**Kick-off: PCIe adapter card for one E1.S drive**

Test labs, server builders and workstation owners hold E1.S drives but run machines that have only PCIe slots. We will sell them an add-in card that carries one bare E1.S NVMe drive. Plan for 10,000 a year.

**It must fit**
- A PCIe CEM x4 slot. Card edge 1.57 ±0.13 mm thick; key centre 59.05 mm from the bracket's outer face.
- Full-height and low-profile chassis. The user changes over with a cross-head screwdriver.
- The low-profile limit: 167.65 mm long and 68.9 mm high without the bracket. Parts reach at most 14.47 mm in front of the card and 2.67 mm behind.
- A bare drive to SFF-TA-1006: 111.49 x 31.5 mm, 5.9 mm high over its chips, which sit on both faces. It has a 56-contact 1C edge, 1.57 ±0.13 mm thick, and four 2.7 mm fixing holes in two rows 26.6 mm apart.

**It must do**
- Run four lanes at 16 GT/s.
- Pass 25 W at 12 V, with its conductors rising less than 10 °C.
- Let a 12 W drive cool in chassis air of up to 55 °C. The host supplies the airflow.
- Take a 40 N push anywhere along its top edge when it is fitted.
- Weigh at most 45 g with one bracket and no drive, as machines are shipped with the card in place.
- Let the drive be changed on the bench, power off, with the same screwdriver.

**Cost and making**
- Works cost of 15 euros or less, packed for both chassis heights.
- The maker is an electronics assembler with a small metal shop. Its line has room for one pass through the solder oven per card, and few people for hand assembly.

---

**What the slot and the drive leave open**

The slot fixes the card's lower edge, the chassis fixes its bracket end, and the drive fixes a 111.49 x 31.5 mm rectangle with four holes. I can choose where the drive lies, what carries it and how the card is built.

Three loads matter. The first is the 40 N push on the top edge. The second is the clamping of the drive and bracket screws. The third is current: 25 W / 12 V = 2.1 A.

**Where the drive lies**

The drive cannot lie across the card, because 111.49 mm exceeds the 68.9 mm height limit. It lies lengthwise, parallel to the card.

Its socket can go at either end. At the far end, the drive's free end must clear the bracket screw heads, which reach 6.6 mm from the card's bracket edge. That puts the socket's rear about 123 mm along, 55 mm from the middle of the fingers beyond the key. At the bracket end the rear is 23.9 mm along and the distance is 45 mm. Shorter pairs lose less signal at 16 GT/s. The drive also draws off over the open end of the card, away from the bracket. The socket goes at the bracket end.

The drive then ends 140.6 mm along. A 6.6 mm strip beyond it closes the board at 147.2 mm. The board is 60.4 mm high.

**Air to both faces of the drive**

A solid board would leave only 2.35 mm under the drive, part of it filled by chips. A sheet-steel tray of the drive's outline, 0.86 mm thick, would weigh 111.49 x 31.5 x 0.86 x 0.00785 = 24 g. Even with the board cut off beyond the fingers, which saves about 4 g, the card would weigh about 57 g, over the 45 g limit, and the drive's underside would still be covered.

I cut a window of 105.6 x 31.5 mm in the board instead. Four ears reach into its corners to carry the drive. At 12 W and a 15 °C air rise, the host must supply 12 / (1.2 x 1005 x 15) = about 0.7 l/s.

The window leaves a frame, so its rails need sizing. The top rail is 7.1 mm high. With 40 N at mid-span and its ends taken as free to turn, the thinnest board sees 40 x 105.6 / 4 / (1.44 x 7.1² / 6) = 87 MPa. A 3 mm rail would see 489 MPa, beyond FR-4's bending strength of roughly 340 MPa. If the whole push lands on the far corner, the 9.05 mm lower rail alone sees 40 x 67.9 / (1.44 x 9.05² / 6) = 138 MPa.

**Four lanes without a chip**

A redriver would strengthen the signals, but it adds a costly chip and its supply. With runs this short and a 15 euro aim, the card stays passive.

Four pairs run on the front and four on the back, each over a ground plane. A two-layer board has no room for those planes, so the board has four layers. The 12 V runs on the second inner layer and the back. The front pairs reach the socket without vias but arrive with inverted polarity, which PCIe receivers correct during link training.

If the host does not cut the current, a short could set the card alight. A 4 A chip fuse, 3.2 x 1.6 mm, therefore sits on the front just above the slot's 12 V fingers, with nearly the whole line behind it. It leaves 7.2 mm of the lower rail for the front pairs. The drive's 2.1 A is about half its rating, and at no more than 0.02 ohm it gives off 2.1² x 0.02 = 0.09 W.

**Holding the drive at the socket's height**

The socket is a bought right-angle 1C part with 56 contacts. Its slot runs from 2.30 to 4.10 mm above the board. The drive's edge may be 1.44 to 1.70 mm thick, and its seats must not bend it against the slot's floor or roof.

I set the seats at 2.35 mm, which puts the thickest drive in the middle of the slot. With 0.02 mm of height tolerance and 0.014 mm of plating, 4.10 - (2.35 + 0.02 + 0.014 + 1.70) leaves 0.016 mm under the roof. That is tight, and it relies on the standoffs and socket standing on equal films of solder and on the socket's slot being moulded at its nominal height.

Each seat is a turned brass standoff, tapped M2 through. Spacers held by screws from behind would add four screws to fit by hand. Soldered standoffs go through the oven with the other parts, so the cost aim and the shortage of hands both favour them.

The neck is 3.6 mm across, 3.5 mm at the seat after its edge break. Under the drive's 2.7 mm hole that leaves a ring 0.4 mm wide, more than the screw's 0.35 mm of float. At 0.15 N m a screw pulls about 0.15 / (0.2 x 0.002) = 375 N, or 96 MPa on the ring's 3.9 mm².

An ordinary M2 screw takes a No. 0 bit, but the M2.5 bracket screws take a No. 1. The drive screws are therefore ordered with a No. 1 recess, so that one screwdriver does both jobs. Their 4 mm heads overlap the drive's 2.7 mm holes by 0.65 mm all round, more than the 0.35 mm of float.

**One card, two chassis heights**

Two brackets use the same two board holes, 32.8 mm apart. One is fitted and the other is packed loose. The finger edge sits 15.16 mm above the tongue's tip on the full-height bracket and 11.12 mm on the low-profile one, and their flanges are offset in opposite directions.

Tabs behind the board take M2.5 x 4 screws from the front. A standard 2 mm nut behind a 0.86 mm tab would reach 2.86 mm, past the 2.67 mm limit, and someone would have to hold it. Each tab instead has an extruded, tapped collar 0.5 mm high. That gives 1.36 mm of thread, three pitches, where flat sheet gives 1.9. The screw tip stands 2.43 mm behind the board.

The screw standard allows 0.24 mm of extra length, and such a screw would reach 2.80 mm behind the thinnest board. These screws are therefore bought 3.76 to 4.00 mm long. The shortest still passes right through the collar behind the thickest board.

**Making 10,000 a year**

- **Board:** etched, laminated, drilled, plated and routed FR-4. The router sets 0.5 mm inside corners. The finger edge is bevelled at 20 degrees so that it opens the slot's contacts.
- **Brackets:** stamped in mild steel and nickel-plated. The die needs one sheet thickness, rounded corners and reliefs beside the tabs. The long bracket is polished, as tumbling would bend it; the short one is tumbled.
- **Standoffs:** turned, drilled, tapped and parted in one chucking, which holds seat to flange within 0.02 mm. They are tinned over nickel for soldering and packed in tape for machine placing, each with a polyimide dot over its open thread for the nozzle to hold.
- **Bought parts:** socket, screws and chip parts.

**Order of assembly**

All soldered parts sit on the front, so one oven pass does everything.

1. Print paste, then place the chip parts, standoffs and socket.
2. Reflow, peel the dots off the standoffs, inspect and part the board from its panel.
3. Lay the bracket's tabs behind the board and drive two screws from the front to 0.3 N m.
4. Test with a drive, then pack with the second bracket and four drive screws.

**Check against the brief**

- **Slot and chassis:** met as drawn. The key is 57.15 mm from the board's edge, which stands 1.9 mm inside the bracket's outer face: 59.05 mm. The board is drawn 1.57 mm thick; the slot's ±0.13 mm has still to be written into its order.
- **Low-profile limit:** met, 147.2 x 60.4 mm against 167.65 x 68.9 mm.
- **Height in front:** met. Even with all the drive's 5.9 mm above its seats, it reaches 8.25 mm of the 14.47 mm allowed.
- **Height behind:** met, with bracket screws bought at no more than 4.00 mm long. Behind the thinnest board they reach 4.00 - 1.44 = 2.56 mm.
- **Drive edge of 1.44 to 1.70 mm:** to be tested. The 0.016 mm to spare holds only with the socket's slot at its nominal height. The maker's tolerance on that height must be added to the sum before release; if it takes more, the card needs a socket with a closer or taller slot.
- **Four lanes at 16 GT/s:** to be tested. There is no redriver to rescue a host with long traces. The loss through card and socket must first be worked out against the slot's budget; if it is over, a redriver has to go in.
- **25 W with under 10 °C rise:** to be tested with the fuse fitted; the estimate of about 3 °C leaves it out.
- **Drive cooling at 55 °C:** to be tested in a chassis. The card has no fan.
- **40 N push:** not yet shown. The nominal 138 MPa in the lower rail leaves out the 0.5 mm inside corner beside the fingers, which can more than double it, and sideways buckling of the thin rails. Both are to be calculated before release; if either fails, the corner needs a larger radius or the rails more height.
- **Mass:** met, 37 g with one bracket.
- **Same screwdriver for drive and bracket:** met, with a No. 1 cross-head for both.
- **One oven pass, little hand work:** met, with two screws driven and four dots peeled by hand.
- **15 euros:** not costed. The passive circuit, single oven pass and stamped brackets serve it, but parts, labour and packing have to be priced before release.

The fuse must open safely however much current the host can drive into a short. That is to be tested before release, with the card's socket shorted on a strong server supply.

I accept one further trade-off. The drive is not managed in standby, because the card leaves the slot's auxiliary supply unused.

design.py (build123d, millimetres) builds the pieces and their assembly, and ends with product, the parts list, where each made piece names the folder of its shop programs. Its other words: joins: how the copies of a body hold; order: each copy with the way it comes from, and how far; show: about six seconds of the product at work; stands: false if it is held, hung or bolted down; mounted: what a wall, door or bench holds; beside: lies by the product; part_of: the larger machine; yearly: how many are made in a year; spec: the ratings, loads, sizes and flows of such a product; tools: tool points with their payload; tolerances: datums, sizes and fits that matter, by piece.

FILE: design.py
"""PCIe x4 to EDSFF E1.S adapter card, with a full-height and a low-profile bracket."""
from math import asin, cos, degrees, radians, sin

from build123d import *


# Board: x from the bracket edge, y from the finger edge, z from the solder side
BOARD_L, BOARD_H, BOARD_T = 147.2, 60.4, 1.57
ROUTER_R = 0.5  # inside corners
# Slot face to PCIe CEM, x4
KEY_X, KEY_W, KEY_DEPTH = 57.15, 1.9, 8.4
FINGERS_X0, FINGERS_X1 = KEY_X - 12.15, KEY_X + 22.15
FINGER_CHAMFER, BEVEL_DEPTH, BEVEL_ANGLE = 0.5, 1.1, 20
LOWER_EDGE, FOOT_Y, FOOT_W = 12.75, 4.5, 15
GUARD_W, GUARD_GAP = 8, 3.65
MOUNT_X, MOUNT_YS, MOUNT_D = 4.1, (11.2, 44), 2.7
HEADER_X, HEADER_Y, HEADER_PITCH, HEADER_D = 6.7, 32.8, 2.54, 1
FUSE_X, FUSE_Y, FUSE_L, FUSE_W, FUSE_H = 47.5, 13.75, 3.2, 1.6, 0.6  # above the 12 V fingers

# Window and seats for a bare E1.S drive to SFF-TA-1006
DRIVE_L, DRIVE_W, DRIVE_T, DRIVE_T_TOL = 111.49, 31.5, 1.57, 0.13
WINDOW_X0, WINDOW_X1, WINDOW_Y = 35, 140.6, 37.55
SEAT_ROWS, EAR, EAR_R = 26.6, 2.9, 2.5
SEAT_LOW, SEAT_HIGH = WINDOW_Y - SEAT_ROWS / 2, WINDOW_Y + SEAT_ROWS / 2
SEATS = [(37.9, SEAT_LOW), (135, SEAT_LOW), (135.9, SEAT_HIGH), (41.8, SEAT_HIGH)]
SEAT_HOLE_D = 3.2

# Bought socket, 1C right angle, with the contact count and pitch of SFF-TA-1002: x from its mouth, y from its middle, z from the board's face
SOCKET_Y, SOCKET_D, SOCKET_L, SOCKET_H, SOCKET_CHAMFER = 42, 11.1, 22.2, 5.3, 0.2
SLOT_Z, SLOT_L, SLOT_H, SLOT_LEAD = 3.2, 18.2, 1.8, 0.4
SLOT_DEPTH = WINDOW_X0 - (WINDOW_X1 - DRIVE_L)
PINS, PIN_PITCH, CONTACT_W, CONTACT_T = 28, 0.6, 0.25, 0.15
PIN_YS = [((PINS - 1) / 2 - n) * PIN_PITCH for n in range(PINS)]
ROW_B_X, TAIL_L = -11.9, 1
ROW_A_X = -8.6  # tails under the housing
KICK, BEAM_RISE, END_RISE, KNEE_X, CONTACT_X, BEAM_END_X = 1, 1.3, 1, -5.1, -2.6, -1.6
CONTACT_GAP = 0.9  # free, the drive's edge spreads it
PASSAGE_X, PASSAGE_L, PASSAGE_W, PASSAGE_H = -4, 6, 0.35, 3.3
CARRIER_L, CARRIER_H, CARRIER_RECESS = 17.6, 4.7, 0.3
LATCH_X, LATCH_SPAN, LATCH_SIZE = -9.6, 5.4, 0.9
HOLD_X, HOLD_Y, HOLD_W, HOLD_T, HOLD_H = -3.25, 10.45, 1.9, 0.3, 5
HOLD_FOOT = 1.2
PEG_X, PEG_SPAN, PEG_D, PEG_L, PEG_HOLE_D = -7.5, 19.6, 1.1, 1.2, 1.25

# Standoff: z from the board's face
STANDOFF_H = SLOT_Z - (DRIVE_T + DRIVE_T_TOL) / 2  # the thickest drive lies in the middle of the socket's slot
NECK_D = 3.6
FLANGE_D, RIM_H, CONE_H = 4.4, 0.3, 1.3
SEAT_BREAK = 0.05
SPIGOT_D, SPIGOT_L, SPIGOT_CHAMFER = SEAT_HOLE_D - 0.2, 1.4, 0.15
DRIVE_THREAD, DRIVE_PITCH = 2, 0.4  # tapped through

# Brackets to PCIe CEM: x from the outer face, y from the board's solder side, z from the tongue's tip
SHEET, BEND_R, CORNER_R = 0.86, 0.7, 0.8
FACE_W, FACE_BACK = 18.42, 1.27
FACE_FRONT, FACE_MID = FACE_BACK - FACE_W, FACE_BACK - FACE_W / 2
BOARD_X = 59.05 - KEY_X
FULL_BOARD_Z, LOW_BOARD_Z = 15.16, 11.12  # the finger edge above each tongue's tip
TONGUE_W, TONGUE_L, TONGUE_R, TIP_Z, TIP_ANGLE = 10.19, 7.27, 1.91, 5.07, 5
TIP_L = (TIP_Z - (BEND_R + SHEET) * sin(radians(TIP_ANGLE))) / cos(radians(TIP_ANGLE))
FACE_HOLE_D, FACE_HOLE_UP = 5, 6.7  # above the finger edge
TAB_W, TAB_R, RELIEF_W, RELIEF_Y = 6.2, 1.27, 0.9, -1.2
TAB_HOLE_X = BOARD_X + MOUNT_X
TAB_END = TAB_HOLE_X + 3.5
TAB_THREAD, TAB_PITCH, COLLAR_H = 2.5, 0.45, 0.5  # extruded and form-tapped M2.5, three pitches long, where PCIe CEM has 4-40
SCREW_SLOT_W, SCREW_SLOT_R, OVERHANG = 4.42, 2.2, 3.17
FULL_L, FULL_FLANGE, FULL_SLOT_X = 120.02, 11.43, -5.08
FULL_FRONT, FULL_BACK = FACE_FRONT + 2.54, FACE_BACK + OVERHANG
FULL_JOGS = (2.92, 4.56), (3.94, 6.48)  # back and front edge: where each leaves the flange's line and meets the face's, below the flange
NOTCH_Y0, NOTCH_Y1, NOTCH_DEPTH, NOTCH_R = FACE_FRONT + 10.92, FACE_FRONT + 13.97, 3.81, 1.5
LOW_L, LOW_FLANGE, LOW_SLOT_X = 79.2, 12.7, -6.35
LOW_FRONT, LOW_BACK = FACE_FRONT - OVERHANG, FACE_BACK - OVERHANG
LOW_JOGS = (1.3, 2.8), (1.3, 4.5)
LOW_HOLE = (-8.6, -5.2, 2.5)  # x, y, diameter

# Pan-head screws to ISO 7045, both with a No. 1 cross recess: thread, length, head diameter, head height
RECESS_W, RECESS_DEPTH, RECESS_T = 2.3, 1.2, 0.5
BRACKET_SCREW = (TAB_THREAD, 4, 5, 2.1)  # bought 3.76 to 4.00 long, tightened to 0.3 N m
DRIVE_SCREW = (DRIVE_THREAD, 4, 4, 1.6)  # supplied loose, to be tightened to 0.15 N m


def rounded(corners):
    """A face from its corners (x, y, radius), counter-clockwise."""
    with BuildSketch() as sketch:
        Polygon(*[(x, y) for x, y, _ in corners], align=None)
        for x, y, radius in corners:
            if radius:
                fillet(sketch.vertices().sort_by_distance((x, y, 0))[0], radius)
    return sketch.sketch


def board_outline():
    guard_x1 = FINGERS_X0 - GUARD_GAP
    guard_x0 = guard_x1 - GUARD_W
    low, high = WINDOW_Y - DRIVE_W / 2, WINDOW_Y + DRIVE_W / 2
    ear_low, ear_high = SEAT_LOW + EAR, SEAT_HIGH - EAR
    a, b, c, d = SEATS[0][0] + EAR, SEATS[1][0] - EAR, SEATS[2][0] - EAR, SEATS[3][0] + EAR
    with BuildSketch() as outline:
        add(rounded([(0, FOOT_Y, 0), (FOOT_W, FOOT_Y, 0), (FOOT_W, LOWER_EDGE, ROUTER_R),
                     (guard_x0, LOWER_EDGE, ROUTER_R), (guard_x0, FOOT_Y, 0), (FINGERS_X0, FOOT_Y, 0),
                     (FINGERS_X0, 0, 0), (FINGERS_X1, 0, 0), (FINGERS_X1, LOWER_EDGE, ROUTER_R),
                     (BOARD_L, LOWER_EDGE, 0), (BOARD_L, BOARD_H, 0), (0, BOARD_H, 0)]))
        with Locations((FINGERS_X0 - GUARD_GAP / 2, 0)):  # gap beside the guard tab
            SlotOverall(2 * LOWER_EDGE, GUARD_GAP, rotation=90, mode=Mode.SUBTRACT)
        with Locations((KEY_X, 0)):  # key notch
            SlotOverall(2 * KEY_DEPTH, KEY_W, rotation=90, mode=Mode.SUBTRACT)
        chamfer(outline.vertices().group_by(Axis.Y)[0], FINGER_CHAMFER)
        add(rounded([(WINDOW_X0, ear_low, ROUTER_R), (a, ear_low, EAR_R), (a, low, ROUTER_R),  # window with four ears
                     (b, low, ROUTER_R), (b, ear_low, EAR_R), (WINDOW_X1, ear_low, ROUTER_R),
                     (WINDOW_X1, ear_high, ROUTER_R), (c, ear_high, EAR_R), (c, high, ROUTER_R),
                     (d, high, ROUTER_R), (d, ear_high, EAR_R), (WINDOW_X0, ear_high, ROUTER_R)]), mode=Mode.SUBTRACT)
    return outline.face()


def make_board():
    with BuildPart() as board:
        extrude(board_outline(), amount=BOARD_T, dir=(0, 0, 1))
        with BuildSketch(Plane.YZ):  # bevel on both faces of the finger edge
            for z, side in ((0, -1), (BOARD_T, 1)):
                with Locations(Pos(BEVEL_DEPTH, z) * Rot(0, 0, side * BEVEL_ANGLE)):
                    Rectangle(2 * BEVEL_DEPTH, 1, align=(Align.MAX, Align.MIN if side > 0 else Align.MAX))
        extrude(amount=BOARD_L, mode=Mode.SUBTRACT)
        with Locations(*[(MOUNT_X, y) for y in MOUNT_YS]):
            Hole(MOUNT_D / 2)
        with Locations(*SEATS):
            Hole(SEAT_HOLE_D / 2)
        with Locations((WINDOW_X0 + PEG_X, SOCKET_Y)), GridLocations(0, PEG_SPAN, 1, 2):
            Hole(PEG_HOLE_D / 2)
        with Locations((HEADER_X, HEADER_Y), (HEADER_X, HEADER_Y - HEADER_PITCH)):  # empty header site
            Hole(HEADER_D / 2)
    return board.part


def make_standoff():
    with BuildPart() as standoff:
        with BuildSketch(Plane.XZ) as section:
            Polygon((0, -SPIGOT_L), (SPIGOT_D / 2, -SPIGOT_L), (SPIGOT_D / 2, 0), (FLANGE_D / 2, 0), (FLANGE_D / 2, RIM_H),
                    (NECK_D / 2, CONE_H), (NECK_D / 2, STANDOFF_H), (0, STANDOFF_H), align=None)
            chamfer(section.vertices().sort_by_distance((SPIGOT_D / 2, -SPIGOT_L))[0], SPIGOT_CHAMFER)
            chamfer(section.vertices().sort_by_distance((NECK_D / 2, STANDOFF_H))[0], SEAT_BREAK)
        revolve(axis=Axis.Z)
        Hole(DRIVE_THREAD / 2)
    return standoff.part


def make_fuse():
    with BuildPart() as fuse:
        Box(FUSE_L, FUSE_W, FUSE_H, align=(Align.CENTER, Align.CENTER, Align.MIN))
    return fuse.part


def face_edges(top, back, front, back_jog, front_jog):
    """A bracket face's back and front edge as corners (y, z, radius), from the tongue up to the flange's bend."""
    shoulder = TONGUE_L + (FACE_W - TONGUE_W) / 2

    def edge(tongue, face, flange, jog):
        return [(tongue, TIP_Z, 0), (tongue, TONGUE_L, CORNER_R), (face, shoulder, CORNER_R),
                (face, top - jog[1], CORNER_R), (flange, top - jog[0], CORNER_R), (flange, top - BEND_R, 0)]
    return edge(FACE_MID + TONGUE_W / 2, FACE_BACK, back, back_jog), edge(FACE_MID - TONGUE_W / 2, FACE_FRONT, front, front_jog)


def screw_slot(x, y, mouth):
    """Corners of the chassis screw's slot about (x, y), open at y = mouth, from its side nearer the face."""
    end = y + (SCREW_SLOT_W / 2 if mouth < y else -SCREW_SLOT_W / 2)
    near, far = x + SCREW_SLOT_W / 2, x - SCREW_SLOT_W / 2
    return [(near, mouth, CORNER_R), (near, end, SCREW_SLOT_R), (far, end, SCREW_SLOT_R), (far, mouth, CORNER_R)]


def full_shape():
    """Length, the board's height, face edges, the flange's back and front edge as corners (x, y, radius) out to its tip, and its holes."""
    tip = SHEET - FULL_FLANGE
    notch = [(tip, NOTCH_Y1, CORNER_R), (tip + NOTCH_DEPTH, NOTCH_Y1, NOTCH_R), (tip + NOTCH_DEPTH, NOTCH_Y0, NOTCH_R), (tip, NOTCH_Y0, CORNER_R)]
    back = [(-BEND_R, FULL_BACK, 0), *screw_slot(FULL_SLOT_X, FACE_BACK, FULL_BACK), (tip, FULL_BACK, CORNER_R), *notch]
    front = [(-BEND_R, FULL_FRONT, 0), (tip, FULL_FRONT, CORNER_R)]
    return FULL_L, FULL_BOARD_Z, face_edges(FULL_L, FULL_BACK, FULL_FRONT, *FULL_JOGS), (back, front), []


def low_shape():
    """The same for the low-profile bracket, whose flange is offset toward the component side."""
    tip = SHEET - LOW_FLANGE
    back = [(-BEND_R, LOW_BACK, 0), (tip, LOW_BACK, CORNER_R)]
    front = [(-BEND_R, LOW_FRONT, 0), *screw_slot(LOW_SLOT_X, FACE_FRONT, LOW_FRONT), (tip, LOW_FRONT, CORNER_R)]
    return LOW_L, LOW_BOARD_Z, face_edges(LOW_L, LOW_BACK, LOW_FRONT, *LOW_JOGS), (back, front), [LOW_HOLE]


def bracket(top, board_z, face, flange, flange_holes):
    tab_zs = [board_z + y for y in MOUNT_YS]
    with BuildPart() as part:
        with BuildSketch(Plane.YZ):  # face, with a seat and two reliefs for each tab
            add(rounded(face[0] + face[1][::-1]))
            with Locations((FACE_MID, board_z + FACE_HOLE_UP)):
                Circle(FACE_HOLE_D / 2, mode=Mode.SUBTRACT)
            with Locations(*[(FACE_BACK, z) for z in tab_zs]):
                Rectangle(2 * (FACE_BACK + BEND_R), TAB_W, mode=Mode.SUBTRACT)
                with GridLocations(0, TAB_W + RELIEF_W, 1, 2):
                    SlotOverall(2 * (FACE_BACK - RELIEF_Y), RELIEF_W, mode=Mode.SUBTRACT)
        extrude(amount=SHEET)
        # Flange, bent outward
        revolve(part.faces().sort_by(Axis.Z)[-1], Axis((-BEND_R, 0, top - BEND_R), (0, -1, 0)), 90)
        with BuildSketch(Plane.XY.offset(top)):
            add(rounded(flange[0] + flange[1][::-1]))
            for x, y, d in flange_holes:
                with Locations((x, y)):
                    Circle(d / 2, mode=Mode.SUBTRACT)
        extrude(amount=SHEET)
        # Tip of the tongue
        revolve(part.faces().sort_by(Axis.Z)[0], Axis((-BEND_R, 0, TIP_Z), (0, 1, 0)), TIP_ANGLE)
        extrude(part.faces().sort_by(Axis.Z)[0], amount=TIP_L)
        fillet(part.faces().sort_by(Axis.Z)[0].edges().sort_by(SortBy.LENGTH)[:2], TONGUE_R)
        # Tabs behind the board, with tapped collars
        with BuildSketch(Plane.XZ.offset(BEND_R)):
            with Locations(*[(SHEET / 2, z) for z in tab_zs]):
                Rectangle(SHEET, TAB_W)
        revolve(axis=Axis((SHEET + BEND_R, -BEND_R, 0), (0, 0, -1)), revolution_arc=90)
        with BuildSketch(Plane.XZ) as tabs:
            with Locations(*[(SHEET + BEND_R, z) for z in tab_zs]):
                Rectangle(TAB_END - SHEET - BEND_R, TAB_W, align=(Align.MIN, Align.CENTER))
            fillet(tabs.vertices().group_by(Axis.X)[-1], TAB_R)
        extrude(amount=-SHEET)
        with Locations(*[Pos(TAB_HOLE_X, 0, z) * Rot(90, 0, 0) for z in tab_zs]):
            Cylinder((TAB_THREAD + SHEET) / 2, SHEET + COLLAR_H, align=(Align.CENTER, Align.CENTER, Align.MAX))
            Hole(TAB_THREAD / 2, SHEET + COLLAR_H)
    return part.part


def make_bracket():
    return bracket(*full_shape())


def make_low_bracket():
    return bracket(*low_shape())


def contact(row_x, side):
    """Solder tail, riser and spring beam; side is 1 above the drive's edge and -1 below it."""
    riser, beam = row_x + TAIL_L / 2 + KICK, SLOT_Z + side * BEAM_RISE
    with BuildPart() as strip:
        with BuildSketch(Plane.XZ):
            with BuildLine():
                FilletPolyline((row_x - TAIL_L / 2, CONTACT_T / 2), (row_x + TAIL_L / 2, CONTACT_T / 2), (riser, KICK), (riser, beam),
                               (KNEE_X, beam), (CONTACT_X, SLOT_Z + side * (CONTACT_GAP + CONTACT_T) / 2),
                               (BEAM_END_X, SLOT_Z + side * END_RISE), radius=2 * CONTACT_T)
            trace(line_width=CONTACT_T)
        extrude(amount=CONTACT_W / 2, both=True)
    return strip.part


def make_upper_contact():
    return contact(ROW_B_X, 1)


def make_lower_contact():
    return contact(ROW_A_X, -1)


def make_hold_down():
    with BuildPart() as hold_down:
        with BuildSketch(Plane.YZ):
            Polygon((HOLD_T / 2 - HOLD_FOOT, 0), (HOLD_T / 2, 0), (HOLD_T / 2, HOLD_H), (-HOLD_T / 2, HOLD_H),
                    (-HOLD_T / 2, HOLD_T), (HOLD_T / 2 - HOLD_FOOT, HOLD_T), align=None)
        extrude(amount=HOLD_W / 2, both=True)
    return hold_down.part


PIN_PLACES = [Pos(0, y) for y in PIN_YS]
HOLD_PLACES = [Pos(HOLD_X, HOLD_Y), Pos(HOLD_X, -HOLD_Y) * Rot(0, 0, 180)]


def make_socket_housing():
    """Housing and contact carriers of the bought socket as one solid"""
    upper, lower, hold_down = make_upper_contact(), make_lower_contact(), make_hold_down()
    with BuildPart() as housing:
        Box(SOCKET_D, SOCKET_L, SOCKET_H, align=(Align.MAX, Align.CENTER, Align.MIN))
        chamfer(housing.edges().filter_by(Axis.Z), SOCKET_CHAMFER)
        with BuildSketch(Plane.YZ), Locations((0, SLOT_Z)):  # card slot and its lead-in
            Rectangle(SLOT_L, SLOT_H)
        extrude(amount=-SLOT_DEPTH, mode=Mode.SUBTRACT)
        chamfer(housing.faces().sort_by(Axis.X)[-1].inner_wires()[0].edges(), SLOT_LEAD)
        with BuildSketch(Plane.YZ.offset(-SOCKET_D)):  # back of the carriers, and two pockets on each side of it
            Rectangle(CARRIER_L, CARRIER_H, align=(Align.CENTER, Align.MIN))
            with Locations((0, SOCKET_H / 2)), GridLocations((CARRIER_L + SOCKET_L) / 2, SOCKET_H / 2, 2, 2):
                Rectangle(LATCH_SIZE, SOCKET_H / 4)
        extrude(amount=CARRIER_RECESS, mode=Mode.SUBTRACT)
        with BuildSketch(Plane.XY.offset(SOCKET_H)):  # latch windows and the mouths of the hold-downs' slits
            with Locations((LATCH_X, 0)), GridLocations(0, LATCH_SPAN, 1, 2):
                Rectangle(LATCH_SIZE, LATCH_SIZE)
            with Locations(*HOLD_PLACES):
                Rectangle(HOLD_W + HOLD_T, 2 * HOLD_T)
        extrude(amount=CARRIER_H - SOCKET_H, mode=Mode.SUBTRACT)
        with Locations((PEG_X, 0)), GridLocations(0, PEG_SPAN, 1, 2):
            Cylinder(PEG_D / 2, PEG_L, align=(Align.CENTER, Align.CENTER, Align.MAX))
        with Locations(*HOLD_PLACES):
            add(hold_down, mode=Mode.SUBTRACT)
        with Locations(*PIN_PLACES):
            with Locations((PASSAGE_X, 0, SLOT_Z)):  # room for the beams to spring
                Box(PASSAGE_L, PASSAGE_W, PASSAGE_H, mode=Mode.SUBTRACT)
            add([upper, lower], mode=Mode.SUBTRACT)
    return housing.part


def pan_screw(thread, length, head_d, head_h):
    with BuildPart() as screw:
        Cylinder(head_d / 2, head_h, align=(Align.CENTER, Align.CENTER, Align.MIN))
        fillet(screw.edges().sort_by(Axis.Z)[-1], head_h / 2)
        Cylinder(thread / 2, length, align=(Align.CENTER, Align.CENTER, Align.MAX))
        chamfer(screw.edges().sort_by(Axis.Z)[0], thread / 8)
        for turn in (0, 90):  # cross recess
            with BuildSketch(Plane.XZ.rotated((0, 0, turn))):
                Polygon((-RECESS_W / 2, head_h), (0, head_h - RECESS_DEPTH), (RECESS_W / 2, head_h), align=None)
            extrude(amount=RECESS_T / 2, both=True, mode=Mode.SUBTRACT)
    return screw.part


def make_bracket_screw():
    return pan_screw(*BRACKET_SCREW)


def make_drive_screw():
    return pan_screw(*DRIVE_SCREW)


if __name__ == "__main__":
    card = Pos(BOARD_X, 0, FULL_BOARD_Z) * Rot(90, 0, 0)
    front = card * Pos(0, 0, BOARD_T)
    socket = front * Pos(WINDOW_X0, SOCKET_Y)
    standoff, bracket_screw, drive_screw = make_standoff(), make_bracket_screw(), make_drive_screw()
    upper, lower, hold_down = make_upper_contact(), make_lower_contact(), make_hold_down()
    tip_drop = TIP_L * sin(radians(TIP_ANGLE))
    spare_tilt = degrees(asin((LOW_FLANGE - SHEET - tip_drop) / (LOW_L + SHEET)))
    spare = Pos(-50, -40, tip_drop) * Rot(0, 0, -90) * Rot(0, spare_tilt - 90, 0)
    assembly = Compound(children=[
        Location() * make_bracket(),  # Bracket-1
        card * make_board(),  # Board-1
        *[front * Pos(MOUNT_X, y) * bracket_screw for y in MOUNT_YS],  # Bracket screw
        *[front * Pos(x, y) * standoff for x, y in SEATS],  # Standoff
        front * Pos(FUSE_X, FUSE_Y) * make_fuse(),  # Fuse-1
        socket * make_socket_housing(),  # Socket housing-1
        *[socket * place * upper for place in PIN_PLACES],  # Upper contact
        *[socket * place * lower for place in PIN_PLACES],  # Lower contact
        *[socket * place * hold_down for place in HOLD_PLACES],  # Socket hold-down
        spare * make_low_bracket(),  # Low-profile bracket-1
        *[Pos(-40, 8 * n - 12, DRIVE_SCREW[3]) * Rot(180, 0, 0) * drive_screw for n in range(len(SEATS))],  # Drive screw
    ])


def copies(name, count):
    return [f"{name}-{n + 1}" for n in range(count)]


SOCKET = "SFF-TA-1002 1C right-angle socket, 56 contacts, 1.1 A a contact"
SOCKET_METAL = copies("Upper contact", PINS) + copies("Lower contact", PINS) + copies("Socket hold-down", 2)

STANDOFFS = copies("Standoff", len(SEATS))

product = {
    "name": "PCIe x4 to EDSFF E1.S adapter card",
    "yearly": 10000,
    "pieces": {
        "Board": {"folder": "board", "material": "FR4", "finish": "#e8281c plastic"},  # red solder mask
        "Bracket": {"folder": "bracket", "material": "steel DC01", "finish": "nickel"},
        "Low-profile bracket": {"folder": "low_bracket", "material": "steel DC01", "finish": "nickel"},
        "Standoff": {"folder": "standoff", "material": "brass C360", "finish": "tin"},  # tin on nickel all over
        "Fuse": {"bought": "chip fuse 1206, 4 A, 32 V, at most 0.02 ohm", "finish": "tin"},  # soldered by its tinned ends
        "Bracket screw": {"bought": "ISO7045 M2.5x4", "finish": "nickel"},  # 4.00 mm long at most
        "Drive screw": {"bought": "ISO7045 M2x4, but with a No. 1 cross recess", "finish": "nickel"},
        # One bought socket, drawn in four kinds of piece; its contacts have gold tips and tinned tails
        "Socket housing": {"bought": SOCKET, "material": "LCP-GF30 V0", "finish": "#303032 plastic", "grams": 1.8},
        "Upper contact": {"bought": SOCKET, "material": "phosphor bronze", "finish": "gold"},
        "Lower contact": {"bought": SOCKET, "material": "phosphor bronze", "finish": "gold"},
        "Socket hold-down": {"bought": SOCKET, "material": "brass C260", "finish": "tin"},
    },
    "joins": [[copy, "Board-1", "solder"] for copy in ["Fuse-1", *STANDOFFS, *SOCKET_METAL]],

    "order": [
        {"put": ["Board-1"]},  # its chip parts, the standoffs and the socket are soldered in one reflow
        {"put": ["Fuse-1"], "from": [0, -1, 0], "travel": 10},
        {"put": STANDOFFS, "from": [0, -1, 0], "travel": 10},  # from tape, each by a polyimide dot that is peeled off after the reflow
        {"put": ["Socket housing-1", *SOCKET_METAL], "from": [0, -1, 0], "travel": 10},
        {"put": ["Bracket-1"], "from": [-1, 0, 0], "travel": 20},
        {"put": copies("Bracket screw", 2), "from": [0, -1, 0], "travel": 25},
        {"put": ["Low-profile bracket-1", *copies("Drive screw", len(SEATS))], "from": [0, 0, 1], "travel": 20},  # packed loose
    ],
    "show": [{"light": False, "seconds": 2}, {"light": True, "seconds": 4}],
    "stands": False,
    "mounted": ["Bracket-1"],  # the chassis holds its flange and tongue, and the slot holds the finger tab too
    "beside": ["Low-profile bracket-1", *copies("Drive screw", len(SEATS))],
    "part_of": "computer",
    # Standoffs and socket stand on like films of solder; a drive of 1.44 to 1.70 passes between the slot's floor and roof
    "tolerances": {"Standoff": {"general": "ISO 2768-fH", "datums": [[(SPIGOT_D + FLANGE_D) / 4, 0, 0]],
                                "features": [{"at": [(DRIVE_THREAD + NECK_D) / 4, 0, STANDOFF_H], "place": 0.02}]}},
    "spec": {
        "mates": [["Board-1", "PCIe card"], ["Bracket-1", "PCIe bracket"], ["Low-profile bracket-1", "PCIe bracket"],
                  ["Socket housing-1", "SFF-TA-1002 1C"], ["Standoff-1", "M2"]],
        "swap": {"pull": [0, 0, 1], "grip": "Board-1", "tools": True},  # by its top edge, with power off and the chassis screw out
        "volts": 12, "watts": 25, "amps": {"Board-1": 2.1},  # passed on to the drive through the board's copper and fuse; the card loses under 0.2 W
        "grams": 37,  # rated, with one bracket and no drive
        "celsius": [-40, 80],
    },
}
